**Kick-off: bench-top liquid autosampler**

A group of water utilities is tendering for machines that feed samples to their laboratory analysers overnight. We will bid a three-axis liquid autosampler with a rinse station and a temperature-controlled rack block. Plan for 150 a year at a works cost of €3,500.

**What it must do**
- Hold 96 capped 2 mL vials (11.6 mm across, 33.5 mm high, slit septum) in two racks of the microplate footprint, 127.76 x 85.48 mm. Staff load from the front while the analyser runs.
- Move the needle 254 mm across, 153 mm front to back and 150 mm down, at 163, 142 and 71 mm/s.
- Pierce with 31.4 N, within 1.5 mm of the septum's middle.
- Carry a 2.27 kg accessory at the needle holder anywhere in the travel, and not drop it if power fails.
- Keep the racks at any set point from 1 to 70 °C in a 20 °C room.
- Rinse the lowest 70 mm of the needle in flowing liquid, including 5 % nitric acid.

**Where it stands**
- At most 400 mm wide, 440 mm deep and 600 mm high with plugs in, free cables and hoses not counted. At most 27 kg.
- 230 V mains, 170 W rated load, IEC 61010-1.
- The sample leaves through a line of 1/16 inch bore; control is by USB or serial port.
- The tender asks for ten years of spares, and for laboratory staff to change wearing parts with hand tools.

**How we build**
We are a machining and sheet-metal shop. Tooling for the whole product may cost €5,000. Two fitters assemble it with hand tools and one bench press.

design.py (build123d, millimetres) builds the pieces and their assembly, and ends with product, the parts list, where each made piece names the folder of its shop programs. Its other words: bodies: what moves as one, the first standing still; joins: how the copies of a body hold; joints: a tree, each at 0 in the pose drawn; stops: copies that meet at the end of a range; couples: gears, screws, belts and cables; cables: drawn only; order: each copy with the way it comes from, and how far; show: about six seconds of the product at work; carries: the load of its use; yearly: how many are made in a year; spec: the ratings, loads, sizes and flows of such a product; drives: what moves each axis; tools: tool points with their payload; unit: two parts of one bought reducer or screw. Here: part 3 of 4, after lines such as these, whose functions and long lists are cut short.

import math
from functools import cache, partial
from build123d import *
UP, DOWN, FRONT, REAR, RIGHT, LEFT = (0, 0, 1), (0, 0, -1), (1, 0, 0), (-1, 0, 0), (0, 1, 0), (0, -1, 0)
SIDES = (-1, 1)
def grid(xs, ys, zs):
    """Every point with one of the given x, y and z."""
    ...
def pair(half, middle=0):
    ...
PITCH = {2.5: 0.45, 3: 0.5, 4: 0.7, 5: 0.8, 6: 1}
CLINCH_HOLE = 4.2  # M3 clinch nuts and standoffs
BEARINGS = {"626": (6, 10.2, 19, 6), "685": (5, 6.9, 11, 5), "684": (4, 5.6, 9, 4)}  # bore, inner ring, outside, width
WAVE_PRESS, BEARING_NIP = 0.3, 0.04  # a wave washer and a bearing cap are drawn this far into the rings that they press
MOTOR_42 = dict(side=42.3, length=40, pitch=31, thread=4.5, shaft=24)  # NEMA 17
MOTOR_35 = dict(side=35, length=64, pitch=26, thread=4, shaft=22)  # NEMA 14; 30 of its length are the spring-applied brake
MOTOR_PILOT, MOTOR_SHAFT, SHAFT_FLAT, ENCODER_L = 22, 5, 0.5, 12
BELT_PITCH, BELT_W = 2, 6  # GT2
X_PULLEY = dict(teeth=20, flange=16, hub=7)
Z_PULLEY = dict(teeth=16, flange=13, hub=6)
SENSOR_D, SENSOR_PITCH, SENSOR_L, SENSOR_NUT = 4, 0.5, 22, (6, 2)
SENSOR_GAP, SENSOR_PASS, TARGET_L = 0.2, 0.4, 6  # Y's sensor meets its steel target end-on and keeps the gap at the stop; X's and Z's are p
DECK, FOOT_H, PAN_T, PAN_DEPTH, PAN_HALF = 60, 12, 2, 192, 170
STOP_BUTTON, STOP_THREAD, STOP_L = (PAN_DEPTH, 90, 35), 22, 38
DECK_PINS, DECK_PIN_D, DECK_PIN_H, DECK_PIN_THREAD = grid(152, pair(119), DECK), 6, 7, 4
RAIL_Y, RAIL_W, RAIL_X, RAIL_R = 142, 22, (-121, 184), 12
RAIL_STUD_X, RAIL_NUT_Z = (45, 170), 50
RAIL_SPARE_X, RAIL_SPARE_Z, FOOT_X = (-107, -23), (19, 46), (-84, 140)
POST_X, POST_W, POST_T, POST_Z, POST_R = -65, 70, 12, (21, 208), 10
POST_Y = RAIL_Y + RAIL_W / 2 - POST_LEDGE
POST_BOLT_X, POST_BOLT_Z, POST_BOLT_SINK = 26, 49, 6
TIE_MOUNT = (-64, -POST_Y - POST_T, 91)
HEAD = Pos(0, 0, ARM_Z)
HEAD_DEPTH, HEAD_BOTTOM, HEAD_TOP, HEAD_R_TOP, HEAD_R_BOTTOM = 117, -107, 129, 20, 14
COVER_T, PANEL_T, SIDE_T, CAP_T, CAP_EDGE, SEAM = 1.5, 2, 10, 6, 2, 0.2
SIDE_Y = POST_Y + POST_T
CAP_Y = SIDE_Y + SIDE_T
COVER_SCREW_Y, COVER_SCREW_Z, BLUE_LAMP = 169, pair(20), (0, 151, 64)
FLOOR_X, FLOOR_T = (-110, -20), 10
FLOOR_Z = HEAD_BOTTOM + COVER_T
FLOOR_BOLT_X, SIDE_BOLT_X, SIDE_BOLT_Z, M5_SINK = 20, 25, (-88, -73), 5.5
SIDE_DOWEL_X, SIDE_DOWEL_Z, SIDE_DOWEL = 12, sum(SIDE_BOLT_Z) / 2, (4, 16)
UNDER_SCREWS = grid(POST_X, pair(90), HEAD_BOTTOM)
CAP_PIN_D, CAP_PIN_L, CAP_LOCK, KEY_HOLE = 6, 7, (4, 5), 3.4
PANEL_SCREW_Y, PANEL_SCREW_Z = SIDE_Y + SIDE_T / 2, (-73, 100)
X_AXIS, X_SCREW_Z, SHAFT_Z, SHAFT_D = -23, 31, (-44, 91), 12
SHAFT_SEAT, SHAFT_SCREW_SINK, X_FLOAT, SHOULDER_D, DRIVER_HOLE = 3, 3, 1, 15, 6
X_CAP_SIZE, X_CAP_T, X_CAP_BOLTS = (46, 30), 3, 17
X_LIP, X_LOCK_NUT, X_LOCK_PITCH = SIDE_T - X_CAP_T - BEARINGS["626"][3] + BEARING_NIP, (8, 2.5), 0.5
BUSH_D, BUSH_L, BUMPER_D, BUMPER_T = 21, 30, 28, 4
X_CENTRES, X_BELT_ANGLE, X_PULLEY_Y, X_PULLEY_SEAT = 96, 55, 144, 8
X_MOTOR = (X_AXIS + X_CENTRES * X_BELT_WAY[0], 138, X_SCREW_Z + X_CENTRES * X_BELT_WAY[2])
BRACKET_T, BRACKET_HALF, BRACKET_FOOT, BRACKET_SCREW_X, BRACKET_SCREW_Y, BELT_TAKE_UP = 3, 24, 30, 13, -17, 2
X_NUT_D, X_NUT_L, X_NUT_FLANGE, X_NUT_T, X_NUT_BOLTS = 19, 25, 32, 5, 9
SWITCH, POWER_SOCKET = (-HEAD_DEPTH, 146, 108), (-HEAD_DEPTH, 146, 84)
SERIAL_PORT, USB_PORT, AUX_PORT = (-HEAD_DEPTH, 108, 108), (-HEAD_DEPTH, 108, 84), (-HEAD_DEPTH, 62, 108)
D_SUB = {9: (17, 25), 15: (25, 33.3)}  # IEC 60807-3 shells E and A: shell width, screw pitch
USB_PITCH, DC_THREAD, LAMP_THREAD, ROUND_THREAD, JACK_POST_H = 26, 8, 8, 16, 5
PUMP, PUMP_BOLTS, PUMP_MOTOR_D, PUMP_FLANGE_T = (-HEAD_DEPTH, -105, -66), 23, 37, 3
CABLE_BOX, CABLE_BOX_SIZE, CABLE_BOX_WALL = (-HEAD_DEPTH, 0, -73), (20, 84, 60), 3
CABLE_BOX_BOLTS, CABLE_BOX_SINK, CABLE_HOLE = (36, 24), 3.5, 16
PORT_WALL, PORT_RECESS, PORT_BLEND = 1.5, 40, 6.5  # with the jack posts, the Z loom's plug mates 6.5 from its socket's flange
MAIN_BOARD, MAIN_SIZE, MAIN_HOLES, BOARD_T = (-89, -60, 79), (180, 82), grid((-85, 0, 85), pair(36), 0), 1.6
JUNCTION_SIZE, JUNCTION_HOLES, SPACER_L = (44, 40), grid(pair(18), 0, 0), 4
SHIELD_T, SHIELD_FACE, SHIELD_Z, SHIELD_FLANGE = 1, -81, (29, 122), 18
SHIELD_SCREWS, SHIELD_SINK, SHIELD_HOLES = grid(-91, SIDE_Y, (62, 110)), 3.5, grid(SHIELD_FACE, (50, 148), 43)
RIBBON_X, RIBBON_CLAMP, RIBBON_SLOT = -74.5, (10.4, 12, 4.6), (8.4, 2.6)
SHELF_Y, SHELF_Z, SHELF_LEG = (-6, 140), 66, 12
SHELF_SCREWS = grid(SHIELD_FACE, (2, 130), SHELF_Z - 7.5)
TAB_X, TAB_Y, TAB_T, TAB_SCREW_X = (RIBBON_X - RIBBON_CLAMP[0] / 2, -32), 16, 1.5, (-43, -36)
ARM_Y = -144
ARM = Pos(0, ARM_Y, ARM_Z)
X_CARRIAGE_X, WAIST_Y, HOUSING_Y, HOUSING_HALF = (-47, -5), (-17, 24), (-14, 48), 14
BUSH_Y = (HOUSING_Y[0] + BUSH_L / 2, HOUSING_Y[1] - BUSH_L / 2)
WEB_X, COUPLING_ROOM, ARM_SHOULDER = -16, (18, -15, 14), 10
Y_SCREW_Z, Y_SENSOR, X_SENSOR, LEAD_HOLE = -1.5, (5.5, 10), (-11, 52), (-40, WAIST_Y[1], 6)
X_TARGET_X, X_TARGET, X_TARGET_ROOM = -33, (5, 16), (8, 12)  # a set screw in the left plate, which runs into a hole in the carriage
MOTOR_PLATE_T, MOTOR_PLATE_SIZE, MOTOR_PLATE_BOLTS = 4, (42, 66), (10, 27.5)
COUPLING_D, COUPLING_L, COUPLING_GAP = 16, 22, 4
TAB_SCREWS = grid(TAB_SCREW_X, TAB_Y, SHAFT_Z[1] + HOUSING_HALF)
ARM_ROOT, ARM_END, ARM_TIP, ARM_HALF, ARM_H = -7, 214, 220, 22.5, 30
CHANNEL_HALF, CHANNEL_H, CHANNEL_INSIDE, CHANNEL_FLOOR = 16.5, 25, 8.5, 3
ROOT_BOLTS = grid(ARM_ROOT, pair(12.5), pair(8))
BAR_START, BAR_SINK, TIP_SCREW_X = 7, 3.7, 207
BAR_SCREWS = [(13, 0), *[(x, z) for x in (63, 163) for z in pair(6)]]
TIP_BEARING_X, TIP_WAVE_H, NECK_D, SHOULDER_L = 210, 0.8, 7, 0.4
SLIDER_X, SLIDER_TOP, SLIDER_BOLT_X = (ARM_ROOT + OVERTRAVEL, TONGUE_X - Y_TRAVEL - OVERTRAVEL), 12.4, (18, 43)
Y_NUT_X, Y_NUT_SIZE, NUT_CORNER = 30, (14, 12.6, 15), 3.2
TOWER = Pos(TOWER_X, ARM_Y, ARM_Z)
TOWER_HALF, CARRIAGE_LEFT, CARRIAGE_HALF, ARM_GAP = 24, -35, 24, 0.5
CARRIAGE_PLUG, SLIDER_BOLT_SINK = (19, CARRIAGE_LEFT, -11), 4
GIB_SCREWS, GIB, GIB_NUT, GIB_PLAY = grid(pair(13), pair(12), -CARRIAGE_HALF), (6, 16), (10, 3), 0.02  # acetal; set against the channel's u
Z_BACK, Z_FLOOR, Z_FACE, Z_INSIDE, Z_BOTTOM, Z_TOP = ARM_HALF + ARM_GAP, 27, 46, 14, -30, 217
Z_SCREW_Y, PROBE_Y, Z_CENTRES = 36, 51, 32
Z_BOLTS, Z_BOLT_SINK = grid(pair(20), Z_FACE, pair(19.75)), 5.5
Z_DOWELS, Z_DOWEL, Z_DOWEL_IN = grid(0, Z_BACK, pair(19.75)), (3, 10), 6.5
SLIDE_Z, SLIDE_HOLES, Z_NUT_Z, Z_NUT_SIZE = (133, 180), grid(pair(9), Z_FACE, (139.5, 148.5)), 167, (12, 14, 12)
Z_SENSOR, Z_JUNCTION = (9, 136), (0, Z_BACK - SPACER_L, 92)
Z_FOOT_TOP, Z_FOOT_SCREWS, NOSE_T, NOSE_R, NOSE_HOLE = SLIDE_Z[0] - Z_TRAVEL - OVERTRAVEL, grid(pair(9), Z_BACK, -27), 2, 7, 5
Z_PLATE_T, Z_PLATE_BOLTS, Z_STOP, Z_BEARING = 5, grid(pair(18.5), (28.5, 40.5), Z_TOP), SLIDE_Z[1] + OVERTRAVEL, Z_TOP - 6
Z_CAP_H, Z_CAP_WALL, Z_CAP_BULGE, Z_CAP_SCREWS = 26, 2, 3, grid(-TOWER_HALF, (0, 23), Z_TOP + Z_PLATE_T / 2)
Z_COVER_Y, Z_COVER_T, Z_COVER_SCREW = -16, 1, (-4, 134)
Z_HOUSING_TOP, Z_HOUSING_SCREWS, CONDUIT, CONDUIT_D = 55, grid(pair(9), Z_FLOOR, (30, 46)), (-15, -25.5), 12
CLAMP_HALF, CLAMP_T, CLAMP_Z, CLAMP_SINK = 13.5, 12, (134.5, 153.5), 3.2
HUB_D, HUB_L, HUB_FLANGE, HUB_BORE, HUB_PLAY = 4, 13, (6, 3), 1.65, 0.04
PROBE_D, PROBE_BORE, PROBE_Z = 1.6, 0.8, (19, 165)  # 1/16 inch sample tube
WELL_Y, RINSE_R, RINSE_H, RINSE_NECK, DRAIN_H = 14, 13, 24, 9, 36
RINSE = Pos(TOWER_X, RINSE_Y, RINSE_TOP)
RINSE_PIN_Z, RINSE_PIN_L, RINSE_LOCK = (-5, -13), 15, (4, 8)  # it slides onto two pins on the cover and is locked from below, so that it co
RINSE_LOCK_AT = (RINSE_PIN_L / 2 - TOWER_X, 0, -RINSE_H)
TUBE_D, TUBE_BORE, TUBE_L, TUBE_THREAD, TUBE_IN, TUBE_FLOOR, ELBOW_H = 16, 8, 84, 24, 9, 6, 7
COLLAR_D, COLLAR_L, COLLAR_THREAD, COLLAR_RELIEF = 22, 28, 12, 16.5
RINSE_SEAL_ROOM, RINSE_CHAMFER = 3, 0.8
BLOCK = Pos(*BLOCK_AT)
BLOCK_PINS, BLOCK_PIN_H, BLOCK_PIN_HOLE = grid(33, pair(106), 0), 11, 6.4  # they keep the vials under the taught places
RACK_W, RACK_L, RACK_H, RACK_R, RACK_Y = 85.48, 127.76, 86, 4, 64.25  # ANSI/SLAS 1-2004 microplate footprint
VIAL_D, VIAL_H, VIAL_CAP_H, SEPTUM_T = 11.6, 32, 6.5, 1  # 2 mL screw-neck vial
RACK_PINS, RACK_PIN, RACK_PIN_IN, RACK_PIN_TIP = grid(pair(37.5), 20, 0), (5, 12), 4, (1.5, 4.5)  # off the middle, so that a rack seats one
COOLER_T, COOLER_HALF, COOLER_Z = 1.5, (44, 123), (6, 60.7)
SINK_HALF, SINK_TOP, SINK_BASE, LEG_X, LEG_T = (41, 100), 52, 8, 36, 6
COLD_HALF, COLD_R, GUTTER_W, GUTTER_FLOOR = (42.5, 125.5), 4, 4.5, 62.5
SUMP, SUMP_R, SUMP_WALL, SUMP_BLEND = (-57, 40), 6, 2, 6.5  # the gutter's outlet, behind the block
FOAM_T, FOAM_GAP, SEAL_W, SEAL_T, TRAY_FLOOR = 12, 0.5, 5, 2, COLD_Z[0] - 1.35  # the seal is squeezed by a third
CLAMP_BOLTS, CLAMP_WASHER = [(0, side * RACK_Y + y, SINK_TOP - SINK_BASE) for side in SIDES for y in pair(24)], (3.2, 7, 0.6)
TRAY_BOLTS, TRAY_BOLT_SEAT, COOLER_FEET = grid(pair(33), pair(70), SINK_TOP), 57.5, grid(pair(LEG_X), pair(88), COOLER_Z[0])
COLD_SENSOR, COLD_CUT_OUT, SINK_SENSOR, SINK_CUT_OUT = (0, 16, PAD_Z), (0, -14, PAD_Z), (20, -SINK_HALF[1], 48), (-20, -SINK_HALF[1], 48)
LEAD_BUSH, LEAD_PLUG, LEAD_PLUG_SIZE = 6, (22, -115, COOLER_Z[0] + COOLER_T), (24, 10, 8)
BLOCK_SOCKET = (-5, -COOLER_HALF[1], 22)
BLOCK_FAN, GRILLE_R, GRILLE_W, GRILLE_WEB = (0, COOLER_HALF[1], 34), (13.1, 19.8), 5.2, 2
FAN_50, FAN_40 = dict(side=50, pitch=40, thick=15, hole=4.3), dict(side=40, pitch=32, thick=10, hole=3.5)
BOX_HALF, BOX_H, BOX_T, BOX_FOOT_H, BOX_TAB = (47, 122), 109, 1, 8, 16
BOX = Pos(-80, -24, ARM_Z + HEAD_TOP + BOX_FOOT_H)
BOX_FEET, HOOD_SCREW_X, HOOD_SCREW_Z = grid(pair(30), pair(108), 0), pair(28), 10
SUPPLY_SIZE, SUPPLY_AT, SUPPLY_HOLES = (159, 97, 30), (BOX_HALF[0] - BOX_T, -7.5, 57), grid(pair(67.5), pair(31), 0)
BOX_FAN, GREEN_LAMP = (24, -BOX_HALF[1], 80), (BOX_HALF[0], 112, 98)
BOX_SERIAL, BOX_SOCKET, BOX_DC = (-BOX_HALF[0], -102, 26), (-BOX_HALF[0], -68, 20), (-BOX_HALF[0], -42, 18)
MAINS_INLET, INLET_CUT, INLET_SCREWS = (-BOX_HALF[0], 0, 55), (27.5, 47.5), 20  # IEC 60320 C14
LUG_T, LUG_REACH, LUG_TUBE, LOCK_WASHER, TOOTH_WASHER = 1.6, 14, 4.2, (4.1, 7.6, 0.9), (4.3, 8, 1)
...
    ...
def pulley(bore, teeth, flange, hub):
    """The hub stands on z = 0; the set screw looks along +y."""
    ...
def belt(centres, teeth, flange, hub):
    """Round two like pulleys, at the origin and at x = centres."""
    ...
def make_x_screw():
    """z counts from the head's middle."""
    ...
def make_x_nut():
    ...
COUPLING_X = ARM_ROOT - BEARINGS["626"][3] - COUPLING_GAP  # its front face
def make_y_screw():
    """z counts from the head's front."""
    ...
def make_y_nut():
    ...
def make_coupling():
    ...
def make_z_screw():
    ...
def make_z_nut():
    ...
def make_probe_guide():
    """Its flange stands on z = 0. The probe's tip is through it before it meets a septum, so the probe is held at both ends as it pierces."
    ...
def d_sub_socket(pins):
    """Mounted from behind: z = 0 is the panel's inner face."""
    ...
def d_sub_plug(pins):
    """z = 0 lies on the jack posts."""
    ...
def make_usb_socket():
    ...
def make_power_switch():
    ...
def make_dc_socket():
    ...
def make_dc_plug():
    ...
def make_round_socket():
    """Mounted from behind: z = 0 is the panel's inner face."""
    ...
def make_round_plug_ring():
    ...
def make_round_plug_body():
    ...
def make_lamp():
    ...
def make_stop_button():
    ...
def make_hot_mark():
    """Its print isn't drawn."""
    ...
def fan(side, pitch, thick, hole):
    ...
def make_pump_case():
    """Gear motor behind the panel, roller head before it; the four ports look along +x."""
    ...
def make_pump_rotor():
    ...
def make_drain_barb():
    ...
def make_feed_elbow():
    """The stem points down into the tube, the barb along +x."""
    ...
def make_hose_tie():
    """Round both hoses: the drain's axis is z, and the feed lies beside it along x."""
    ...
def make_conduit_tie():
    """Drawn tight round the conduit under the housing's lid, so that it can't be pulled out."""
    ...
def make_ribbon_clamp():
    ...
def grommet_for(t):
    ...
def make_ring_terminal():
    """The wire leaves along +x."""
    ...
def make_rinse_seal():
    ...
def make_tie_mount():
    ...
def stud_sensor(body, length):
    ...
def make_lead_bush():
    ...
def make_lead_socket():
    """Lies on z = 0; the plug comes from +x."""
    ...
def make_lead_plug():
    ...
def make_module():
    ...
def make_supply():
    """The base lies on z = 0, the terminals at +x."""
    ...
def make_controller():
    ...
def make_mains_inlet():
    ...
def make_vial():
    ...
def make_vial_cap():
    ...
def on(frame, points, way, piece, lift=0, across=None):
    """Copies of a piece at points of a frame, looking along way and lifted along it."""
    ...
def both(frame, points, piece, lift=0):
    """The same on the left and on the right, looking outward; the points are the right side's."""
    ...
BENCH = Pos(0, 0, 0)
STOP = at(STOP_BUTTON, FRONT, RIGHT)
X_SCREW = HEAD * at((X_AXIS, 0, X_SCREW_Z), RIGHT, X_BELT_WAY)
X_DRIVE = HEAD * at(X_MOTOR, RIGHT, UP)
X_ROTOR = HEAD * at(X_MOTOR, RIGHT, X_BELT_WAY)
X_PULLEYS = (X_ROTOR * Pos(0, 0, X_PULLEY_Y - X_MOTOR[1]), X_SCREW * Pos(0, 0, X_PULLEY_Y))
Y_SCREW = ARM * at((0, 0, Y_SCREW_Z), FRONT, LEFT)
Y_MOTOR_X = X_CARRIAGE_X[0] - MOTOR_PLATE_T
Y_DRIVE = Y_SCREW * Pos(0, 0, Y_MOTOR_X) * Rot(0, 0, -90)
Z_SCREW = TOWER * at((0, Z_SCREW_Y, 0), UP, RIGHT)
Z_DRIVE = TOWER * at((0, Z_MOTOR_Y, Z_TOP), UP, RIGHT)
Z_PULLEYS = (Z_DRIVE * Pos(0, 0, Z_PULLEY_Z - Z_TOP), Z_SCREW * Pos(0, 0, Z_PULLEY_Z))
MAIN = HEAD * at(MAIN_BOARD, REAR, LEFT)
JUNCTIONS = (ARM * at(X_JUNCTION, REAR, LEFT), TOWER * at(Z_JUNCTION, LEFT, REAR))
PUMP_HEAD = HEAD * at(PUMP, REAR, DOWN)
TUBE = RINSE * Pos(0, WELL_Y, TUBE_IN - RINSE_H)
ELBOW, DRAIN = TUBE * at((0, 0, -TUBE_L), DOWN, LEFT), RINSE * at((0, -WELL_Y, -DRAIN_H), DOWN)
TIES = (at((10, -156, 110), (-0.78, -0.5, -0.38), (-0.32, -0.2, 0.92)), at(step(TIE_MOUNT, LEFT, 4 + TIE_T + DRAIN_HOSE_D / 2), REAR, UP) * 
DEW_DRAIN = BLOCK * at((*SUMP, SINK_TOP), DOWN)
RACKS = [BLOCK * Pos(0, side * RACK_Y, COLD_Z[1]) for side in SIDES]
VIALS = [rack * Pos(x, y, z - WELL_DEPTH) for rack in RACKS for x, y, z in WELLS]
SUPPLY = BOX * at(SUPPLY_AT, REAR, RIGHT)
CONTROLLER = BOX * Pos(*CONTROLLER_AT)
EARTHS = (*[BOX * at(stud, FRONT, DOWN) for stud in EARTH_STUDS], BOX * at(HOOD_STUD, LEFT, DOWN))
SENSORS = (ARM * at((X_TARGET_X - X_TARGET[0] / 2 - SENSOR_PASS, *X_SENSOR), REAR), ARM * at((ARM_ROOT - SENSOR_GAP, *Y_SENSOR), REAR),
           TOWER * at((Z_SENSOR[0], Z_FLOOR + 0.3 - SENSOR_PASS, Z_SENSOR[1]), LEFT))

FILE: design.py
SENSOR_NUTS = (ARM * at((X_CARRIAGE_X[0], *X_SENSOR), REAR), ARM * at((WEB_X, *Y_SENSOR), REAR, UP), TOWER * at((Z_SENSOR[0], Z_BACK, Z_SENSOR[1]), LEFT))
RIBBON_CLAMPS = (HEAD * Pos(RIBBON_X, SHELF_Y[0] + RIBBON_CLAMP[1] / 2, SHELF_Z), ARM * Pos(RIBBON_X, TAB_Y, TAB_SCREWS[0][2] + TAB_T))
X_CAP = HEAD * at((X_AXIS, SIDE_Y, X_SCREW_Z), RIGHT, UP)
Z_PORT = step(CABLE_BOX, (1 - CABLE_BOX_SIZE[0] / 2, 0, CABLE_BOX_SIZE[2] / 2 - CABLE_BOX_WALL + PORT_WALL), 1)
D_SUB_PORTS = [(HEAD * at(SERIAL_PORT, REAR, RIGHT), 9, PANEL_T), (BOX * at(BOX_SERIAL, REAR, RIGHT), 9, BOX_T), (HEAD * at(AUX_PORT, REAR, RIGHT), 15, PANEL_T), (HEAD * at(Z_PORT, UP, RIGHT), 15, PORT_WALL)]
DC_PORTS = [(HEAD * at(POWER_SOCKET, REAR), PANEL_T), (BOX * at(BOX_DC, REAR), BOX_T)]
ROUND_PORTS = [(BLOCK * at(step(BLOCK_SOCKET, RIGHT, COOLER_T), LEFT), COOLER_T), (BOX * at(step(BOX_SOCKET, FRONT, BOX_T), REAR), BOX_T)]

if __name__ == "__main__":
    base_rail, post, side_bar, rack, junction_board = make_base_rail(), make_post(), make_arm_side_bar(), make_rack(), make_junction_board()
    case_42, rotor_42, encoder_42 = motor_case(**MOTOR_42), motor_rotor(**MOTOR_42), motor_encoder(**MOTOR_42)
    z_pulley, clinch_nut, jack_post, lamp = pulley(MOTOR_SHAFT, **Z_PULLEY), make_clinch_nut(), make_jack_post(), make_lamp()
    socket_9, socket_15, plug_9, dc_socket, dc_plug = d_sub_socket(9), d_sub_socket(15), d_sub_plug(9), make_dc_socket(), make_dc_plug()
    round_socket, plug_ring, plug_body, thermistor = make_round_socket(), make_round_plug_ring(), make_round_plug_body(), stud_sensor(4, 8)
    hose_tie, ribbon_clamp, ring_terminal, cut_out, block_foam = make_hose_tie(), make_ribbon_clamp(), make_ring_terminal(), stud_sensor(15, 9), make_block_foam()
    vial, vial_cap, septum, sensor, drain_barb = make_vial(), make_vial_cap(), sleeve(2, 9, SEPTUM_T), sleeve(0, SENSOR_D, SENSOR_L), make_drain_barb()
    assembly = Compound(children=[
        Pos(0, 0, DECK) * make_base_pan(),  # Base pan-1
        STOP * make_stop_button(),  # Stop button-1
        STOP * Pos(0, 0, -PAN_T - 3) * nut(STOP_THREAD, 27, 3),  # Stop button nut-1
        *on(BENCH, grid(RAIL_STUD_X, pair(RAIL_Y), DECK), DOWN, sleeve(0, 5, 16)),  # Rail stud
        *[Pos(0, y, 0) * base_rail for y in pair(RAIL_Y)],  # Base rail
        *on(BENCH, grid(RAIL_STUD_X, pair(RAIL_Y), RAIL_NUT_Z), DOWN, nut(5)),  # Rail nut
        *on(BENCH, DECK_PINS, UP, make_deck_pin()),  # Deck pin
        *on(BLOCK, BLOCK_PINS, UP, make_block_pin()),  # Block pin
        *on(BENCH, PINS, DOWN, cap_screw(3, 5), PAN_T),  # Deck pin screw
        *on(BENCH, grid(FOOT_X, pair(RAIL_Y), FOOT_H), UP, rubber_foot(20, 17, FOOT_H, 4.3, 9, 3.4)),  # Base foot
        *on(BENCH, grid(FOOT_X, pair(RAIL_Y), FOOT_H), DOWN, button_screw(4, 12), 3.4),  # Base foot screw
        *[Pos(POST_X, side * POST_Y, 0) * Rot(0, 0, 90 - 90 * side) * post for side in SIDES],  # Post
        *both(BENCH, grid(pair(POST_BOLT_X, POST_X), SIDE_Y, POST_BOLT_Z), cap_screw(6, 20), -POST_BOLT_SINK),  # Post screw
        at(TIE_MOUNT, LEFT, FRONT) * make_tie_mount(),  # Tie mount-1

        HEAD * Pos(0, 0, FLOOR_Z) * make_floor_plate(),  # Floor plate-1
        *both(HEAD, grid(pair(FLOOR_BOLT_X, POST_X), SIDE_Y, FLOOR_Z + FLOOR_T / 2), cap_screw(5, 16), -M5_SINK),  # Floor screw
        *both(HEAD, grid(pair(SIDE_DOWEL_X, POST_X), SIDE_Y, SIDE_DOWEL_Z), dowel(*SIDE_DOWEL), -SIDE_DOWEL[1] / 2),  # Side dowel
        HEAD * Pos(0, -SIDE_Y, 0) * make_side_plate_left(),  # Left side plate-1
        HEAD * Pos(0, SIDE_Y, 0) * make_side_plate_right(),  # Right side plate-1
        *both(HEAD, grid(pair(SIDE_BOLT_X, POST_X), CAP_Y, SIDE_BOLT_Z), cap_screw(5, 16), -M5_SINK),  # Side plate screw
        HEAD * Pos(0, -CAP_Y, 0) * make_end_cap_left(),  # Left end cap-1
        HEAD * Pos(0, CAP_Y, 0) * make_end_cap_right(),  # Right end cap-1
        *both(HEAD, [(x, CAP_Y, z) for x, _, z in CAP_PINS], sleeve(3.2, CAP_PIN_D, CAP_PIN_L), -CAP_PIN_L),  # End cap pin
        *[copy for side in SIDES for copy in on(HEAD, [(x, side * CAP_Y, z) for x, _, z in CAP_PINS], (0, -side, 0), cap_screw(3, 10), CAP_PIN_L)],  # End cap screw
        *[HEAD * at(step((x, y, z), way, CAP_PIN_D / 2 + CAP_LOCK[1]), way) * set_screw(*CAP_LOCK) for (x, _, z), way in CAP_LOCKS for y in pair(PANEL_SCREW_Y)],  # End cap lock
        HEAD * make_cover(),  # Cover-1
        *on(HEAD, grid(0, pair(COVER_SCREW_Y), COVER_SCREW_Z), FRONT, button_screw(3, 6)),  # Cover screw
        *on(HEAD, UNDER_SCREWS, DOWN, button_screw(3, 6)),  # Cover screw
        HEAD * at(BLUE_LAMP, FRONT) * lamp,  # Blue lamp-1
        *on(HEAD, [BLUE_LAMP], REAR, nut(LAMP_THREAD, 10, 2), COVER_T),  # Lamp nut

        *on(HEAD, grid(X_AXIS, 0, SHAFT_Z), RIGHT, make_guide_shaft()),  # Guide shaft
        *[copy for side in SIDES for copy in on(HEAD, grid(X_AXIS, side * CAP_Y, SHAFT_SCREW_Z[side]), (0, side, 0), button_screw(5, 12), -SHAFT_SCREW_SINK)],  # Shaft screw
        *both(HEAD, grid(X_AXIS, SIDE_Y, SHAFT_Z), sleeve(SHAFT_D - 0.4, BUMPER_D, BUMPER_T), -BUMPER_T),  # Bumper
        X_SCREW * make_x_screw(),  # X screw-1
        *[X_SCREW * Pos(0, 0, y) * inner_ring("626") for y in (-SIDE_Y - 6, SIDE_Y + X_LIP)],  # 626 inner ring
        *[X_SCREW * Pos(0, 0, y) * outer_ring("626") for y in (-SIDE_Y - 6, SIDE_Y + X_LIP)],  # 626 outer ring
        X_SCREW * Pos(0, 0, SIDE_Y + X_LIP + 6) * nut(6, *X_LOCK_NUT),  # X lock nut-1
        X_CAP * make_x_bearing_cap(),  # X bearing cap-1
        *on(X_CAP, grid(pair(X_CAP_BOLTS), 0, SIDE_T), UP, sunk_screw(8)),  # Bearing cap screw
        HEAD * at((X_TARGET_X, ARM_Y + X_SENSOR[0] - X_TARGET[1], X_SENSOR[1]), LEFT) * set_screw(*X_TARGET),  # X sensor target-1
        HEAD * Pos(*X_MOTOR) * make_x_motor_bracket(),  # X motor bracket-1
        *on(HEAD, BRACKET_SCREWS, DOWN, cap_screw(4, 10), -4.5),  # Bracket screw
        *[place * case_42 for place in (X_DRIVE, Y_DRIVE)],  # 42 mm motor
        *[place * rotor_42 for place in (X_ROTOR, Y_DRIVE)],  # 42 mm motor rotor
        *[place * encoder_42 for place in (X_DRIVE, Y_DRIVE)],  # 42 mm motor encoder
        *on(X_DRIVE, grid(pair(MOTOR_42["pitch"] / 2), pair(MOTOR_42["pitch"] / 2), BRACKET_T), UP, cap_screw(3, 6)),  # X motor screw
        X_PULLEYS[0] * pulley(MOTOR_SHAFT, **X_PULLEY),  # X motor pulley-1
        X_PULLEYS[1] * pulley(X_PULLEY_SEAT, **X_PULLEY),  # X screw pulley-1
        *[place * at((0, d / 2 - SHAFT_FLAT + 4, X_PULLEY["hub"] / 2), RIGHT) * set_screw(3, 4) for place, d in zip(X_PULLEYS, (MOTOR_SHAFT, X_PULLEY_SEAT))],  # Pulley screw
        X_PULLEYS[1] * belt(X_CENTRES, **X_PULLEY),  # X belt-1

        ARM * make_x_carriage(),  # X carriage-1
        *on(ARM, [(X_AXIS, y, z) for y in BUSH_Y for z in SHAFT_Z], RIGHT, make_ball_bush(), -BUSH_L / 2),  # Ball bush
        *on(ARM, grid(X_AXIS + BUSH_D / 2, BUSH_Y, SHAFT_Z), FRONT, set_screw(4, 6), 6),  # Bush screw
        ARM * at((X_AXIS, WAIST_Y[1], X_SCREW_Z), RIGHT, FRONT) * make_x_nut(),  # X nut-1
        *on(ARM, X_NUT_SCREWS, RIGHT, cap_screw(3, 12), X_NUT_T),  # X nut screw
        *[place * sensor for place in SENSORS],  # Home sensor
        *[place * nut(SENSOR_D, *SENSOR_NUT) for place in SENSOR_NUTS],  # Sensor nut
        ARM * Pos(0, TAB_Y, TAB_SCREWS[0][2]) * make_cable_tab(),  # Cable tab-1
        *on(ARM, TAB_SCREWS, UP, button_screw(3, 6), TAB_T),  # Tab screw
        *[place * ribbon_clamp for place in RIBBON_CLAMPS],  # Ribbon clamp
        ARM * Pos(Y_MOTOR_X, 0, Y_SCREW_Z) * make_y_motor_plate(),  # Y motor plate-1
        *on(Y_DRIVE, grid(pair(MOTOR_42["pitch"] / 2), pair(MOTOR_42["pitch"] / 2), MOTOR_PLATE_T), UP, sunk_screw(8)),  # Y motor screw
        *on(ARM, MOTOR_PLATE_SCREWS, REAR, cap_screw(4, 10), MOTOR_PLATE_T),  # Motor plate screw
        Y_SCREW * Pos(0, 0, COUPLING_X) * Rot(0, 0, 90) * make_coupling(),  # Coupling-1

        Y_SCREW * Pos(0, 0, COUPLING_X) * sleeve(6.1, 9, COUPLING_GAP),  # Coupling sleeve-1
        Y_SCREW * make_y_screw(),  # Y screw-1
        Y_SCREW * Pos(0, 0, ARM_ROOT - 6) * inner_ring("626"),  # 626 inner ring-3
        Y_SCREW * Pos(0, 0, ARM_ROOT - 6) * outer_ring("626"),  # 626 outer ring-3
        Y_SCREW * Pos(0, 0, TIP_BEARING_X) * inner_ring("684"),  # 684 inner ring-1
        Y_SCREW * Pos(0, 0, TIP_BEARING_X) * outer_ring("684"),  # 684 outer ring-1
        Y_SCREW * Pos(0, 0, TIP_BEARING_X + 4 - WAVE_PRESS) * wave_washer(6.9, 8.8, 0.1, TIP_WAVE_H + WAVE_PRESS),  # Y wave washer-1
        ARM * make_arm_channel(),  # Arm channel-1
        *on(ARM, [(WEB_X, y, z) for _, y, z in ROOT_BOLTS], REAR, cap_screw(4, 20)),  # Arm root screw
        *[ARM * Pos(0, side * CHANNEL_HALF, 0) * Rot(90 - 90 * side, 0, 0) * side_bar for side in SIDES],  # Arm side bar
        *both(ARM, [(x, ARM_HALF, z) for x, z in BAR_SCREWS], cap_screw(2.5, 6), -BAR_SINK),  # Side bar screw
        ARM * Pos(ARM_END, 0, 0) * make_arm_end_block(),  # Arm end block-1
        *both(ARM, [(TIP_SCREW_X, ARM_HALF, 0)], cap_screw(2.5, 14), -BAR_SINK),  # End block screw
        *[place * junction_board for place in JUNCTIONS],  # Junction board
        *[copy for place in JUNCTIONS for copy in on(place, JUNCTION_HOLES, DOWN, sleeve(3.2, 6, SPACER_L))],  # Board spacer
        *[copy for place in JUNCTIONS for copy in on(place, JUNCTION_HOLES, UP, cap_screw(3, 10), BOARD_T)],  # Junction screw

        ARM * make_y_slider(),  # Y slider-1
        *on(ARM, grid(SLIDER_BOLT_X, 0, SLIDER_TOP), UP, make_insert()),  # Slider insert
        ARM * Pos(Y_NUT_X, 0, Y_SCREW_Z) * make_y_nut(),  # Y nut-1
        ARM * at((SLIDER_X[0], *Y_SENSOR), REAR) * set_screw(3, TARGET_L),  # Sensor target-1
        TOWER * make_y_carriage(),  # Y carriage-1
        *on(ARM, grid(SLIDER_BOLT_X, 0, CARRIAGE_HALF), UP, cap_screw(4, 16), -SLIDER_BOLT_SINK),  # Slider screw
        *on(TOWER, [(x, y, -CHANNEL_H / 2) for x, y, _ in GIB_SCREWS], DOWN, set_screw(*GIB), GIB[1] + GIB_PLAY),  # Gib screw
        *on(TOWER, GIB_SCREWS, DOWN, nut(GIB[0], *GIB_NUT)),  # Gib nut
        TOWER * at(CARRIAGE_PLUG, LEFT) * set_screw(4, 6),  # Carriage plug-1
        *on(TOWER, Z_DOWELS, RIGHT, dowel(*Z_DOWEL), -Z_DOWEL_IN),  # Z dowel
        TOWER * make_z_channel(),  # Z channel-1
        *on(TOWER, Z_BOLTS, RIGHT, cap_screw(3, 25), -Z_BOLT_SINK),  # Z channel screw
        TOWER * make_z_foot(),  # Z foot-1
        TOWER * Pos(0, PROBE_Y, Z_BOTTOM + NOSE_T) * make_probe_guide(),  # Probe guide-1
        *on(TOWER, Z_FOOT_SCREWS, LEFT, button_screw(2.5, 10)),  # Z foot screw
        TOWER * make_z_top_plate(),  # Z top plate-1
        *on(TOWER, Z_PLATE_BOLTS, UP, cap_screw(2.5, 10), Z_PLATE_T),  # Z plate screw
        TOWER * at(BEARING_STOP, RIGHT) * set_screw(3, 5),  # Bearing stop-1
        Z_DRIVE * motor_case(**MOTOR_35),  # 35 mm motor-1
        Z_DRIVE * motor_rotor(**MOTOR_35),  # 35 mm motor rotor-1
        Z_DRIVE * motor_encoder(**MOTOR_35),  # 35 mm motor encoder-1
        *on(TOWER, Z_MOTOR_SCREWS, UP, cap_screw(3, 8)),  # Z motor screw
        *[place * z_pulley for place in Z_PULLEYS],  # Z pulley
        *[place * at((0, MOTOR_SHAFT / 2 - SHAFT_FLAT + 4, Z_PULLEY["hub"] / 2), RIGHT) * set_screw(3, 4) for place in Z_PULLEYS],  # Pulley screw
        Z_PULLEYS[0] * belt(Z_CENTRES, **Z_PULLEY),  # Z belt-1
        Z_SCREW * make_z_screw(),  # Z screw-1
        Z_SCREW * Pos(0, 0, Z_BEARING) * inner_ring("685"),  # 685 inner ring-1
        Z_SCREW * Pos(0, 0, Z_BEARING) * outer_ring("685"),  # 685 outer ring-1
        Z_SCREW * Pos(0, 0, Z_FOOT_TOP - 4) * inner_ring("684"),  # 684 inner ring-2
        Z_SCREW * Pos(0, 0, Z_FOOT_TOP - 4) * outer_ring("684"),  # 684 outer ring-2
        TOWER * make_z_foot_housing(),  # Z foot housing-1
        TOWER * Pos(*CONDUIT, Z_HOUSING_TOP - 4) * make_conduit_tie(),  # Conduit tie-1
        *on(TOWER, Z_HOUSING_SCREWS, RIGHT, sunk_screw(10)),  # Z housing screw
        TOWER * at((Z_COVER_SCREW[0], Z_BACK, Z_COVER_SCREW[1]), LEFT, FRONT) * nut(3, 5.5, Z_BACK - Z_COVER_Y - Z_COVER_T),  # Z cover post-1
        TOWER * at((Z_COVER_SCREW[0], Z_FLOOR, Z_COVER_SCREW[1]), RIGHT) * sunk_screw(10),  # Z housing screw-5
        TOWER * make_z_cover(),  # Z cover-1
        TOWER * at((Z_COVER_SCREW[0], Z_COVER_Y, Z_COVER_SCREW[1]), LEFT) * button_screw(3, 6),  # Z cover screw-1
        TOWER * make_z_cap(),  # Z cap-1
        *on(TOWER, Z_CAP_SCREWS, REAR, button_screw(2.5, 6)),  # Z cap screw

        TOWER * make_z_slide(),  # Z slide-1
        TOWER * Pos(0, Z_SCREW_Y, Z_NUT_Z) * make_z_nut(),  # Z nut-1
        TOWER * at((Z_SENSOR[0], Z_FLOOR + 0.3, Z_SENSOR[1]), LEFT) * set_screw(3, TARGET_L),  # Sensor target-2
        TOWER * make_probe_clamp(),  # Probe clamp-1
        *on(TOWER, SLIDE_HOLES, RIGHT, cap_screw(3, 16), CLAMP_T - CLAMP_SINK),  # Probe clamp screw
        TOWER * Pos(0, PROBE_Y, PROBE_Z[0]) * make_probe(),  # Probe-1
        TOWER * Pos(0, PROBE_Y, CLAMP_Z[0]) * make_probe_hub(),  # Probe hub-1
        TOWER * at((0, PROBE_Y + (HUB_D - HUB_PLAY) / 2 + 4, sum(CLAMP_Z) / 2), RIGHT) * set_screw(3, 4),  # Probe screw-1

        HEAD * make_rear_panel(),  # Rear panel-1
        *on(HEAD, grid(-HEAD_DEPTH, pair(PANEL_SCREW_Y), PANEL_SCREW_Z), REAR, button_screw(3, 8)),  # Panel screw
        *on(HEAD, PUMP_SCREWS + CABLE_BOX_SCREWS, FRONT, clinch_nut, PANEL_T),  # Panel nut
        *on(HEAD, MAIN_STANDOFFS, REAR, sleeve(3, CLINCH_HOLE, SHIELD_FACE - MAIN_BOARD[0])),  # Board standoff
        MAIN * make_main_board(),  # Main board-1
        *on(MAIN, MAIN_HOLES, UP, button_screw(3, 6), BOARD_T),  # Board screw
        HEAD * make_splash_shield(),  # Splash shield-1
        *both(HEAD, SHIELD_SCREWS, cap_screw(3, 10), SIDE_T - SHIELD_SINK),  # Shield end screw
        *on(HEAD, SHIELD_HOLES, FRONT, grommet_for(SHIELD_T)),  # Shield grommet
        *on(HEAD, SHELF_SCREWS, REAR, clinch_nut, SHIELD_T),  # Shield nut
        *[copy for side in SIDES for copy in on(HEAD, [(x, side * y, z) for x, y, z in SHIELD_SCREWS], (0, -side, 0), clinch_nut, SHIELD_T)],  # Shield nut
        HEAD * Pos(SHIELD_FACE, 0, SHELF_Z) * make_cable_shelf(),  # Cable shelf-1
        *on(HEAD, SHELF_SCREWS, FRONT, button_screw(3, 5), SHIELD_T),  # Shield screw
        HEAD * at(CABLE_BOX, REAR) * grommet_for(PANEL_T),  # Grommet-1
        HEAD * at(SWITCH, REAR, RIGHT) * make_power_switch(),  # Power switch-1
        HEAD * at(step(USB_PORT, FRONT, PANEL_T), REAR, RIGHT) * make_usb_socket(),  # USB socket-1
        *on(HEAD, across_y(USB_PORT, USB_PITCH), REAR, button_screw(3, 6)),  # USB screw
        *[place * Pos(0, 0, -t) * socket_9 for place, pins, t in D_SUB_PORTS if pins == 9],  # Serial socket
        *[place * Pos(0, 0, -t) * socket_15 for place, pins, t in D_SUB_PORTS if pins == 15],  # 15-way socket
        *[place * Pos(x, 0, 0) * jack_post for place, pins, _ in D_SUB_PORTS for x in pair(D_SUB[pins][1] / 2)],  # Jack post
        *[place * Pos(0, 0, JACK_POST_H) * plug_9 for place, pins, _ in D_SUB_PORTS if pins == 9],  # Serial plug
        D_SUB_PORTS[3][0] * Pos(0, 0, JACK_POST_H) * d_sub_plug(15),  # Z loom plug-1
        *[place * dc_socket for place, _ in DC_PORTS],  # DC socket
        *[place * Pos(0, 0, -t - 2) * nut(DC_THREAD, 10, 2) for place, t in DC_PORTS],  # DC socket nut
        *[place * dc_plug for place, _ in DC_PORTS],  # DC plug
        HEAD * Pos(*CABLE_BOX) * make_cable_box(),  # Cable box-1
        *on(HEAD, CABLE_BOX_SCREWS, REAR, cap_screw(3, 20), CABLE_BOX_SIZE[0] - CABLE_BOX_SINK),  # Cable box screw
        PUMP_HEAD * make_pump_case(),  # Pump-1
        PUMP_HEAD * make_pump_rotor(),  # Pump rotor-1
        *on(HEAD, PUMP_SCREWS, REAR, button_screw(3, 8), PUMP_FLANGE_T),  # Pump screw

        RINSE * make_rinse_body(),  # Rinse body-1
        *on(HEAD, RINSE_SCREWS, REAR, clinch_nut, COVER_T),  # Rinse nut
        *on(HEAD, RINSE_SCREWS, FRONT, sleeve(3.2, CAP_PIN_D, RINSE_PIN_L)),  # Rinse pin
        *on(HEAD, RINSE_SCREWS, FRONT, cap_screw(3, 18), RINSE_PIN_L),  # Rinse screw
        RINSE * at(RINSE_LOCK_AT, DOWN) * set_screw(*RINSE_LOCK),  # Rinse lock-1
        TUBE * make_rinse_tube(),  # Rinse tube-1
        TUBE * Pos(0, 0, RINSE_SEAL_ROOM / 2) * make_rinse_seal(),  # Rinse seal-1
        RINSE * Pos(0, WELL_Y, -RINSE_H) * make_rinse_collar(),  # Rinse collar-1
        ELBOW * make_feed_elbow(),  # Feed elbow-1
        *[place * drain_barb for place in (DRAIN, DEW_DRAIN)],  # Drain barb
        *[place * hose_tie for place in TIES],  # Hose tie

        BLOCK * make_block_housing(),  # Block housing-1
        BLOCK * make_heat_sink(),  # Heat sink-1
        *on(BLOCK, COOLER_FEET, UP, rubber_foot(12, 10, COOLER_Z[0], 3.3, 6.8, 2.2)),  # Block foot
        *on(BLOCK, COOLER_FEET, DOWN, button_screw(3, 10), 2.2),  # Block foot screw
        BLOCK * Pos(0, 0, SINK_TOP) * make_lead_bush(),  # Lead bush-1
        BLOCK * Pos(*LEAD_PLUG) * make_lead_socket(),  # Lead socket-1
        BLOCK * Pos(*LEAD_PLUG) * make_lead_plug(),  # Lead plug-1
        BLOCK * make_block_tray(),  # Block tray-1
        *on(BLOCK, TRAY_BOLTS, UP, cap_screw(3, 10), TRAY_BOLT_SEAT - SINK_TOP),  # Tray screw
        *[BLOCK * Pos(0, 0, SINK_TOP) * Rot(0, 0, turn) * block_foam for turn in (0, 180)],  # Block foam
        BLOCK * Pos(0, 0, TRAY_FLOOR) * make_block_seal(),  # Block seal-1
        *on(BLOCK, grid(0, pair(RACK_Y), SINK_TOP), UP, make_module()),  # Thermoelectric module
        BLOCK * make_cold_plate(),  # Cold plate-1
        *on(BLOCK, COLD_PINS, UP, make_rack_pin(), -RACK_PIN_IN),  # Rack pin
        *on(BLOCK, CLAMP_BOLTS, DOWN, sleeve(*CLAMP_WASHER)),  # Cold plate washer
        *on(BLOCK, CLAMP_BOLTS, DOWN, cap_screw(3, 20), CLAMP_WASHER[2]),  # Cold plate screw
        BLOCK * at(COLD_SENSOR, DOWN) * thermistor,  # Thermistor-1
        BLOCK * at(SINK_SENSOR, LEFT) * thermistor,  # Thermistor-2
        BLOCK * at(COLD_CUT_OUT, DOWN) * cut_out,  # Thermal cut-out-1
        BLOCK * at(SINK_CUT_OUT, LEFT) * cut_out,  # Thermal cut-out-2
        BLOCK * at(step(BLOCK_FAN, LEFT, COOLER_T), LEFT, FRONT) * fan(**FAN_50),  # Block fan-1
        *on(BLOCK, fan_screws(BLOCK_FAN, FAN_50), RIGHT, button_screw(4, 20)),  # Block fan screw
        *on(BLOCK, fan_screws(BLOCK_FAN, FAN_50), LEFT, nut(4), COOLER_T + FAN_50["thick"]),  # Block fan nut
        *[place * round_socket for place, _ in ROUND_PORTS],  # Round socket
        *[place * Pos(0, 0, t) * nut(ROUND_THREAD, 18, 2) for place, t in ROUND_PORTS],  # Round socket nut
        *[place * plug_ring for place, _ in ROUND_PORTS],  # Round plug ring
        *[place * plug_body for place, _ in ROUND_PORTS],  # Round plug
        *[place * rack for place in RACKS],  # Rack
        *[place * at((RACK_W / 2, 0, RACK_H / 2), FRONT, RIGHT) * make_hot_mark() for place in RACKS],  # Hot mark
        *[place * vial for place in VIALS],  # Vial
        *[place * Pos(0, 0, VIAL_H) * septum for place in VIALS],  # Septum
        *[place * vial_cap for place in VIALS],  # Vial cap

        BOX * make_box_tray(),  # Box tray-1
        *on(BOX, BOX_FEET, UP, clinch_nut, BOX_T),  # Box nut
        *[copy for side in SIDES for copy in on(BOX, HOOD_SCREWS[side], (0, -side, 0), clinch_nut, 2 * BOX_T)],  # Box nut
        *on(BOX, across_y(MAINS_INLET, 2 * INLET_SCREWS), FRONT, clinch_nut, BOX_T),  # Box nut
        *on(BOX, LIP_SCREWS, FRONT, clinch_nut, 2 * BOX_T),  # Box nut
        *on(BOX, BOX_FEET, UP, rubber_foot(18, 15, BOX_FOOT_H, 3.3, 6.8, 2.2)),  # Box foot
        *on(BOX, BOX_FEET, DOWN, button_screw(3, 6), 2.2),  # Box foot screw
        *on(BOX, CONTROLLER_STANDOFFS, UP, sleeve(3, CLINCH_HOLE, CONTROLLER_AT[2])),  # Controller standoff
        CONTROLLER * make_controller(),  # Temperature controller-1
        *on(CONTROLLER, CONTROLLER_HOLES, UP, button_screw(3, 6), BOARD_T),  # Controller screw
        BOX * at(MAINS_INLET, REAR, LEFT) * make_mains_inlet(),  # Mains inlet-1
        *on(BOX, across_y(MAINS_INLET, 2 * INLET_SCREWS), REAR, button_screw(3, 8), 3),  # Inlet screw
        *[place * sleeve(0, 4, 12) for place in EARTHS],  # Earth stud
        *[place * Pos(0, 0, BOX_T) * sleeve(*TOOTH_WASHER) for place in EARTHS],  # Earth tooth washer
        *[place * Pos(0, 0, BOX_T + TOOTH_WASHER[2]) * nut(4) for place in EARTHS],  # Earth base nut
        *[place * Pos(0, 0, LUG_SEAT) * ring_terminal for place in EARTHS],  # Earth terminal
        *[place * Pos(0, 0, LUG_SEAT + LUG_T) * sleeve(*LOCK_WASHER) for place in EARTHS],  # Earth washer
        *[place * Pos(0, 0, LUG_SEAT + LUG_T + LOCK_WASHER[2]) * nut(4) for place in EARTHS],  # Earth nut
        BOX * make_box_hood(),  # Box hood-1
        *[copy for side in SIDES for copy in on(BOX, HOOD_SCREWS[side], (0, side, 0), button_screw(3, 6))],  # Hood screw
        *on(BOX, LIP_SCREWS, REAR, button_screw(3, 6)),  # Hood screw
        SUPPLY * make_supply(),  # Power supply-1
        *on(BOX, SUPPLY_SCREWS, FRONT, button_screw(3, 4)),  # Supply screw
        BOX * at(step(BOX_FAN, RIGHT, BOX_T), RIGHT, FRONT) * fan(**FAN_40),  # Box fan-1
        *on(BOX, fan_screws(BOX_FAN, FAN_40), LEFT, button_screw(3, 16)),  # Box fan screw
        *on(BOX, fan_screws(BOX_FAN, FAN_40), RIGHT, nut(3), BOX_T + FAN_40["thick"]),  # Box fan nut
        BOX * at(GREEN_LAMP, FRONT) * lamp,  # Green lamp-1
        *on(BOX, [GREEN_LAMP], REAR, nut(LAMP_THREAD, 10, 2), BOX_T),  # Lamp nut
    ])


# ---- The product

WHITE, BLACK, ANODISED, BLACK_PLASTIC, HOSE = "#ececea paint", "#141414 paint", "#1b1b1c anodised aluminium", "#161616 plastic", "#dcdcd6 plastic"
ALUMINIUM, STEEL, ACETAL = "aluminium 6061-T6", "steel DC01", "acetal (POM)"


def names(piece, last, first=1):
    return [f"{piece}-{k}" for k in range(first, last + 1)]


def one(*pieces):
    return [f"{piece}-1" for piece in pieces]


def world(frame, *point):
    return [round(v, 2) for v in (frame * Pos(*point)).position]


def thread(male, d, start, end, pitch=None):
    return {"male": male, "d": d, "pitch": pitch or PITCH[d], "from": list(start), "to": list(end)}


def tapped_in(points, way, d, depth):
    return [thread(False, d, p, step(p, way, -depth)) for p in points]


def axial(male, d, low, high, pitch=None):
    return [thread(male, d, (0, 0, low), (0, 0, high), pitch)]


def made(folder, material, finish, **more):
    return {"folder": folder, "material": material, "finish": finish, **more}


def bought(name, material, finish, grams, **more):
    return {"bought": name, "material": material, "finish": finish, "grams": grams, **more}


def standard(name, finish="stainless steel"):
    return {"bought": name, "finish": finish}


def motor_pieces(name, label, sizes, grams):
    holes_at = grid(pair(sizes["pitch"] / 2), pair(sizes["pitch"] / 2), 0)
    return {name: bought(label, "laminated steel", BLACK, grams[0], threads=tapped_in(holes_at, UP, 3, sizes["thread"])),
            f"{name} rotor": bought(label, "stainless steel 303", "ground steel", grams[1]),
            f"{name} encoder": bought(label, "PC", BLACK_PLASTIC, 14)}


def screw_pieces(axis, label, grams, **more):
    return {f"{axis} screw": bought(label, "stainless steel 303", "#202022 paint", grams[0], **more), f"{axis} nut": bought(label, ACETAL, BLACK_PLASTIC, grams[1])}


def pulley_piece(bore, teeth, flange, hub):
    return bought(f"timing pulley GT2, {teeth} teeth, 6 mm belt, bore {bore}", "aluminium 6061", "aluminium", teeth // 4, threads=[thread(False, 3, (0, bore / 2, hub / 2), (0, flange / 2, hub / 2))])


def belt_piece(centres, teeth, **_):
    length = 2 * centres + teeth * BELT_PITCH
    return bought(f"timing belt round-tooth 2 mm, 6 wide, endless, {length} long, {length // BELT_PITCH} teeth", "rubber", "black rubber", round(length * 0.007, 1), flexible=True)


def d_sub_threads(pins, male, low, high):
    return [thread(male, 3, (x, 0, high), (x, 0, low)) for x in pair(D_SUB[pins][1] / 2)]


VIAL_UNIT = "2 mL screw-neck vial 12 x 32 with cap and pre-slit septum"
PUMP_UNIT = "peristaltic pump, two channels, tubes of 3.2 and 4.8 bore, gear motor 24 V 6 W, 100 rpm"
PLUG_UNIT = "round cable plug 16 mm, 8 contacts, 5 A"
LEAD_UNIT = "keyed and latched wire-to-wire plug pair, 6 ways, 3 mm pitch, 5 A, on a self-adhesive mount"
PIECES = {
    "Base pan": made("base_pan", STEEL, BLACK),
    "Base rail": made("base_rail", "mild steel S235", BLACK),
    "Deck pin": made("deck_pin", "stainless steel 303", "stainless steel"),
    "Block pin": made("block_pin", "stainless steel 303", "stainless steel"),
    "Post": made("post", ALUMINIUM, ANODISED),
    "Floor plate": made("floor_plate", ALUMINIUM, ANODISED),
    "Left side plate": made("side_plate_left", ALUMINIUM, ANODISED),
    "Right side plate": made("side_plate_right", ALUMINIUM, ANODISED),
    "X bearing cap": made("x_bearing_cap", ALUMINIUM, ANODISED),
    "Left end cap": made("end_cap_left", ALUMINIUM, WHITE),
    "Right end cap": made("end_cap_right", ALUMINIUM, WHITE),
    "Cover": made("cover", STEEL, WHITE),
    "Rear panel": made("rear_panel", STEEL, BLACK),
    "Splash shield": made("splash_shield", STEEL, BLACK),
    "Cable shelf": made("cable_shelf", STEEL, BLACK),
    "Cable tab": made("cable_tab", STEEL, BLACK),
    "X motor bracket": made("x_motor_bracket", STEEL, BLACK),
    "Cable box": made("cable_box", ALUMINIUM, ANODISED),
    "Main board": made("main_board", "FR4", "green plastic"),
    "Junction board": made("junction_board", "FR4", "green plastic"),
    "X carriage": made("x_carriage", ALUMINIUM, ANODISED),
    "Y motor plate": made("y_motor_plate", ALUMINIUM, ANODISED),
    "Arm channel": made("arm_channel", ALUMINIUM, ANODISED),
    "Arm side bar": made("arm_side_bar", ALUMINIUM, WHITE),
    "Arm end block": made("arm_end_block", ALUMINIUM, WHITE),
    "Y slider": made("y_slider", ACETAL, BLACK_PLASTIC),
    "Y carriage": made("y_carriage", ALUMINIUM, WHITE),
    "Z channel": made("z_channel", ALUMINIUM, WHITE),
    "Z foot": made("z_foot", ALUMINIUM, "aluminium"),
    "Z slide": made("z_slide", ACETAL, "white plastic"),
    "Z top plate": made("z_top_plate", ALUMINIUM, "aluminium"),
    "Z cap": made("z_cap", ACETAL, "#ececea plastic"),
    "Z foot housing": made("z_foot_housing", ACETAL, BLACK_PLASTIC),
    "Z cover": made("z_cover", "aluminium 5052-H32", BLACK),
    "Probe clamp": made("probe_clamp", ALUMINIUM, "aluminium"),
    "Probe hub": made("probe_hub", "stainless steel 316", "stainless steel"),
    "Probe": made("probe", "stainless steel 316", "stainless steel"),
    "Rinse body": made("rinse_body", "PP", HOSE, threads=[thread(False, TUBE_D, (0, WELL_Y, -RINSE_H), (0, WELL_Y, TUBE_IN + RINSE_SEAL_ROOM / 2 - RINSE_H), 1)]),
    "Rinse tube": made("rinse_tube", "PP", "#d4d6c8 plastic", threads=axial(True, TUBE_D, 0, -TUBE_THREAD, 1)),
    "Rinse collar": made("rinse_collar", ACETAL, "#12301f plastic", threads=axial(False, TUBE_D, 0, -COLLAR_THREAD, 1)),
    "Block housing": made("block_housing", STEEL, BLACK),
    "Heat sink": made("heat_sink", "aluminium 6063-T6", ANODISED),
    "Block tray": made("block_tray", ACETAL, "#242424 plastic", threads=[thread(False, 10, (*SUMP, SINK_TOP), (*SUMP, GUTTER_FLOOR), 1)]),
    "Block foam": made("block_foam", "foam", "grey plastic"),
    "Block seal": made("block_seal", "foam", "black rubber"),
    "Cold plate": made("cold_plate", ALUMINIUM, ANODISED),
    "Rack": made("rack", ALUMINIUM, ANODISED),
    "Box tray": made("box_tray", STEEL, BLACK),
    "Box hood": made("box_hood", STEEL, BLACK),

    **motor_pieces("42 mm motor", "stepper motor NEMA 17, 42 x 40, 0.42 N m, 1.7 A, with 1000 line encoder", MOTOR_42, (225, 55)),
    **motor_pieces("35 mm motor", "stepper motor NEMA 14, 35 x 64, 0.18 N m, 1.25 A, with spring-applied brake 0.1 N m, 24 V 5 W, and 1000 line encoder", MOTOR_35, (230, 65)),
    **screw_pieces("X", "lead screw 12.7 x 12.7, PTFE coated, ends machined, with flanged anti-backlash nut", (290, 12), threads=axial(True, 6, CAP_Y - 0.2, SIDE_Y + X_LIP + 5, X_LOCK_PITCH)),
    **screw_pieces("Y", "lead screw 9.5 x 12.7, PTFE coated, ends machined, with block nut", (105, 2)),
    **screw_pieces("Z", "lead screw 6.35 x 3.175, PTFE coated, ends machined, with block nut", (53, 2)),
    **{f"{size} {ring} ring": {"bought": f"BEARING {size}"} for size in BEARINGS for ring in ("inner", "outer")},
    "X lock nut": bought("lock nut M6 x 0.5, 8 across flats", "stainless steel 303", "stainless steel", 0.5, threads=axial(False, 6, 0, X_LOCK_NUT[1], X_LOCK_PITCH)),
    "Gib screw": bought("set screw M6 x 16, flat point, acetal", ACETAL, "white plastic", 0.5, threads=axial(True, GIB[0], 0, -GIB[1])),
    "Probe guide": bought("flanged guide eyelet 5 x 7, bore 1.8, with funnel, alumina", "ceramic", "white plastic", 0.7),
    "End cap pin": bought("spacer sleeve 3.2 x 6 x 7, steel", "stainless steel 303", "stainless steel", 1.1),
    "Rinse pin": bought("spacer sleeve 3.2 x 6 x 15, steel", "stainless steel 303", "stainless steel", 2.4),
    "Rack pin": bought("locating pin 5 m6 x 12 with tapered tip", "stainless steel 303", "stainless steel", 1.5),
    "Earth tooth washer": bought("serrated lock washer M4, DIN 6798 A, 4.3 x 8", "zinc steel", "zinc steel", 0.15),  # its teeth aren't drawn
    "Y wave washer": bought("wave spring washer for bearing 684, 8.8 x 6.9 x 0.1, 8 N", "spring steel", "bright steel", 0.02, flexible=True),
    "Cold plate washer": bought("conical spring washer M3, DIN 6796, 3.2 x 7 x 0.6", "spring steel", "bright steel", 0.14),  # drawn flat
    "Earth washer": bought("spring lock washer M4, DIN 127 B, 4.1 x 7.6 x 0.9", "zinc steel", "zinc steel", 0.2),
    "Guide shaft": bought("hardened and ground shaft 12 h6 x 332, ends tapped M5", "hardened shaft steel", "ground steel", 291, threads=[t for side in SIDES for t in tapped_in([(0, 0, side * (SIDE_Y + SHAFT_SEAT))], (0, 0, side), 5, 12)]),
    "Ball bush": bought("linear ball bush 12 x 21 x 30, standard, 410 N", "bearing steel", "ground steel", 32),
    "Bumper": bought("rubber stop washer 11.6 x 28 x 4", "rubber", "black rubber", 2.4),
    "X motor pulley": pulley_piece(MOTOR_SHAFT, **X_PULLEY),
    "X screw pulley": pulley_piece(X_PULLEY_SEAT, **X_PULLEY),
    "Z pulley": pulley_piece(MOTOR_SHAFT, **Z_PULLEY),
    "X belt": belt_piece(X_CENTRES, **X_PULLEY),

    "Z belt": belt_piece(Z_CENTRES, **Z_PULLEY),
    "Coupling": bought("clamp coupling 16 x 22, bores 5 and 6, 0.5 N m", "aluminium 7075-T6", "aluminium", 9),
    "Coupling sleeve": bought("spacer sleeve 6.1 x 9 x 4, steel", "stainless steel 303", "stainless steel", 1),
    "Home sensor": bought("inductive proximity sensor M4 x 22, range 1 mm, 24 V, NPN", "stainless steel 303", "stainless steel", 2, threads=axial(True, SENSOR_D, 0, SENSOR_L, SENSOR_PITCH)),
    "Sensor nut": bought("lock nut M4 x 0.5, 6 across flats", "stainless steel 303", "stainless steel", 0.3, threads=axial(False, SENSOR_D, 0, SENSOR_NUT[1], SENSOR_PITCH)),
    "Board spacer": bought("nylon spacer 3.2 x 6 x 4", "PA6", "white plastic", 0.1),
    "Z cover post": bought("hexagon standoff M3 x 38, female both ends", "aluminium 6061", "aluminium", 2, threads=axial(False, 3, 0, Z_BACK - Z_COVER_Y - Z_COVER_T)),
    "Pump": bought(PUMP_UNIT, "PA6-GF30", BLACK_PLASTIC, 290),
    "Pump rotor": bought(PUMP_UNIT, ACETAL, "grey plastic", 20),
    "Feed elbow": bought("swivel hose elbow M5 for 3.2 bore, polypropylene", "PP", HOSE, 0.5, threads=axial(True, 5, 0, -4)),  # the fittings go in with PTFE tape
    "Drain barb": bought("hose barb M10 x 1 for 6.4 bore, polypropylene", "PP", HOSE, 1.3, threads=axial(True, 10, 0, -8, 1)),
    "Rinse seal": {"bought": "ORING 8x3.5", "material": "rubber FKM"},
    "Hose tie": bought("nylon cable tie 2.5 wide, trimmed", "PA6", "white plastic", 0.2, flexible=True),
    "Conduit tie": bought("nylon cable tie 2.5 wide, trimmed", "PA6", "white plastic", 0.2, flexible=True),
    "Ribbon clamp": bought("self-adhesive flat cable clamp for 8 wide, 12 long", "PA6", "white plastic", 0.3),
    "Grommet": bought("rubber grommet for a 16 mm hole, 16 x 12, 2 mm panel", "rubber", "black rubber", 1.4, flexible=True),
    "Shield grommet": bought("rubber grommet for a 16 mm hole, 16 x 12, 1 mm panel", "rubber", "black rubber", 1.3, flexible=True),
    "Lead socket": bought(LEAD_UNIT, "PA6", BLACK_PLASTIC, 1.5),
    "Lead plug": bought(LEAD_UNIT, "PA6", BLACK_PLASTIC, 1.5),
    "Lead bush": bought("nylon shoulder bush 4.5 x 6 x 8", "PA6", "white plastic", 0.1),
    "Tie mount": bought("self-adhesive cable tie mount 19 x 19", "PA6", "white plastic", 0.8),
    "Base foot": bought("rubber foot 20 x 12, screw hole M4, 9 kg", "rubber", "black rubber", 4),
    "Block foot": bought("rubber foot 12 x 6, screw hole M3, 3 kg", "rubber", "black rubber", 1),
    "Box foot": bought("rubber foot 18 x 8, screw hole M3, 5 kg", "rubber", "black rubber", 2),

    "Power switch": {"bought": "SWITCH rocker", "finish": BLACK_PLASTIC},
    "Stop button": bought("emergency stop button 22 mm, IEC 60947-5-5, latching, two break contacts in series, 24 V DC 5 A", "PA6", "#b3231c plastic", 40, threads=axial(True, STOP_THREAD, 0, -STOP_L, 1.5)),
    "Stop button nut": bought("panel nut M22 x 1.5", "brass", "nickel", 6, threads=axial(False, STOP_THREAD, 0, 3, 1.5)),
    "Hot mark": bought("hot-surface warning label, ISO 7010 W017, 26 a side, self-adhesive", "PC", "#f2c300 plastic", 0.1),
    "Blue lamp": bought("panel lamp 8 mm, LED 24 V, blue", "PC", "#3f8fff plastic", 2, threads=axial(True, LAMP_THREAD, 0, -14, 0.75)),
    "Green lamp": bought("panel lamp 8 mm, LED 24 V, green", "PC", "#a6d43c plastic", 2, threads=axial(True, LAMP_THREAD, 0, -14, 0.75)),
    "Lamp nut": bought("panel nut M8 x 0.75", "brass", "nickel", 0.6, threads=axial(False, LAMP_THREAD, 0, 2, 0.75)),
    "USB socket": bought("USB type B panel socket with lead", "PVC", BLACK_PLASTIC, 12, threads=tapped_in(grid(pair(USB_PITCH / 2), 0, 0), UP, 3, 6)),
    "Serial socket": bought("D-sub panel connector, 9 ways", "steel", "nickel", 7, threads=d_sub_threads(9, False, -4, 0)),
    "15-way socket": bought("D-sub panel connector, 15 ways, 5 A", "steel", "nickel", 10, threads=d_sub_threads(15, False, -4, 0)),
    "Jack post": bought("D-sub jack post M3 x 5", "brass", "nickel", 1, threads=axial(True, 3, 0, -6) + axial(False, 3, JACK_POST_H, JACK_POST_H - 4)),
    "Serial plug": bought("D-sub cable plug, 9 ways, with hood", "ABS", BLACK_PLASTIC, 16, threads=d_sub_threads(9, True, -3, 0)),
    "Z loom plug": bought("D-sub cable plug, 15 ways, with hood", "ABS", BLACK_PLASTIC, 22, threads=d_sub_threads(15, True, -3, 0)),
    "DC socket": bought("DC panel socket 5.5 x 2.5, 24 V 5 A", "brass", "nickel", 4, threads=axial(True, DC_THREAD, 0, -8, 0.75)),
    "DC socket nut": bought("panel nut M8 x 0.75", "brass", "nickel", 0.6, threads=axial(False, DC_THREAD, 0, 2, 0.75)),
    "DC plug": bought("DC cable plug 5.5 x 2.5, 24 V 5 A", "PVC", BLACK_PLASTIC, 5),
    "Round socket": bought("round panel socket 16 mm, 8 pins, 5 A", "zinc", "nickel", 12, threads=axial(True, ROUND_THREAD, 0, 11, 1)),
    "Round socket nut": bought("panel nut M16 x 1", "brass", "nickel", 1.4, threads=axial(False, ROUND_THREAD, 0, 2, 1)),
    "Round plug ring": bought(PLUG_UNIT, "zinc", "nickel", 6, threads=axial(False, ROUND_THREAD, 4.5, 11, 1)),
    "Round plug": bought(PLUG_UNIT, "PVC", BLACK_PLASTIC, 16),
    "Thermoelectric module": bought("thermoelectric module 40 x 40 x 4, 12 V 4 A, 3.2 ohm, sealed", "ceramic", "white plastic", 22),
    "Thermistor": bought("NTC thermistor probe 10 k, M3 stud", "stainless steel 303", "stainless steel", 1.2, threads=axial(True, 3, 0, -4.5)),
    "Thermal cut-out": bought("bimetal thermal cut-out 85 C, 10 A, M3 stud", "phenolic", BLACK_PLASTIC, 3, threads=axial(True, 3, 0, -4.5)),
    "Block fan": bought("fan 50 x 50 x 15, 24 V 3 W, 29 m3/h, 90 Pa", "PBT-GF30", BLACK_PLASTIC, 30),
    "Box fan": bought("fan 40 x 40 x 10, 24 V 1 W", "PBT-GF30", BLACK_PLASTIC, 14),
    "Power supply": bought("enclosed power supply 100 to 240 V in, 24 V 200 W, 8.5 A, 88 % efficient, 159 x 97 x 30", "aluminium", "aluminium", 480, threads=tapped_in(SUPPLY_HOLES, DOWN, 3, 4)),
    "Temperature controller": bought("thermoelectric controller module 24 V 5 A, with fuse T5 A, two sensor inputs, fan socket, RS-232", "FR4", "green plastic", 70),
    "Mains inlet": bought("IEC C14 inlet with two-pole switch and fuse T3.15 A, 250 V, screwed", "PA6", BLACK_PLASTIC, 29),
    "Earth terminal": bought("bare ring terminal 2.5 mm2, M4", "copper, tinned", "tin", 1.2),
    "Vial": bought(VIAL_UNIT, "glass", "#2b2722 plastic", 2.2, prop=True),
    "Septum": bought(VIAL_UNIT, "silicone", "#e4e4ea plastic", 0.1, prop=True),  # its slit is drawn as a hole
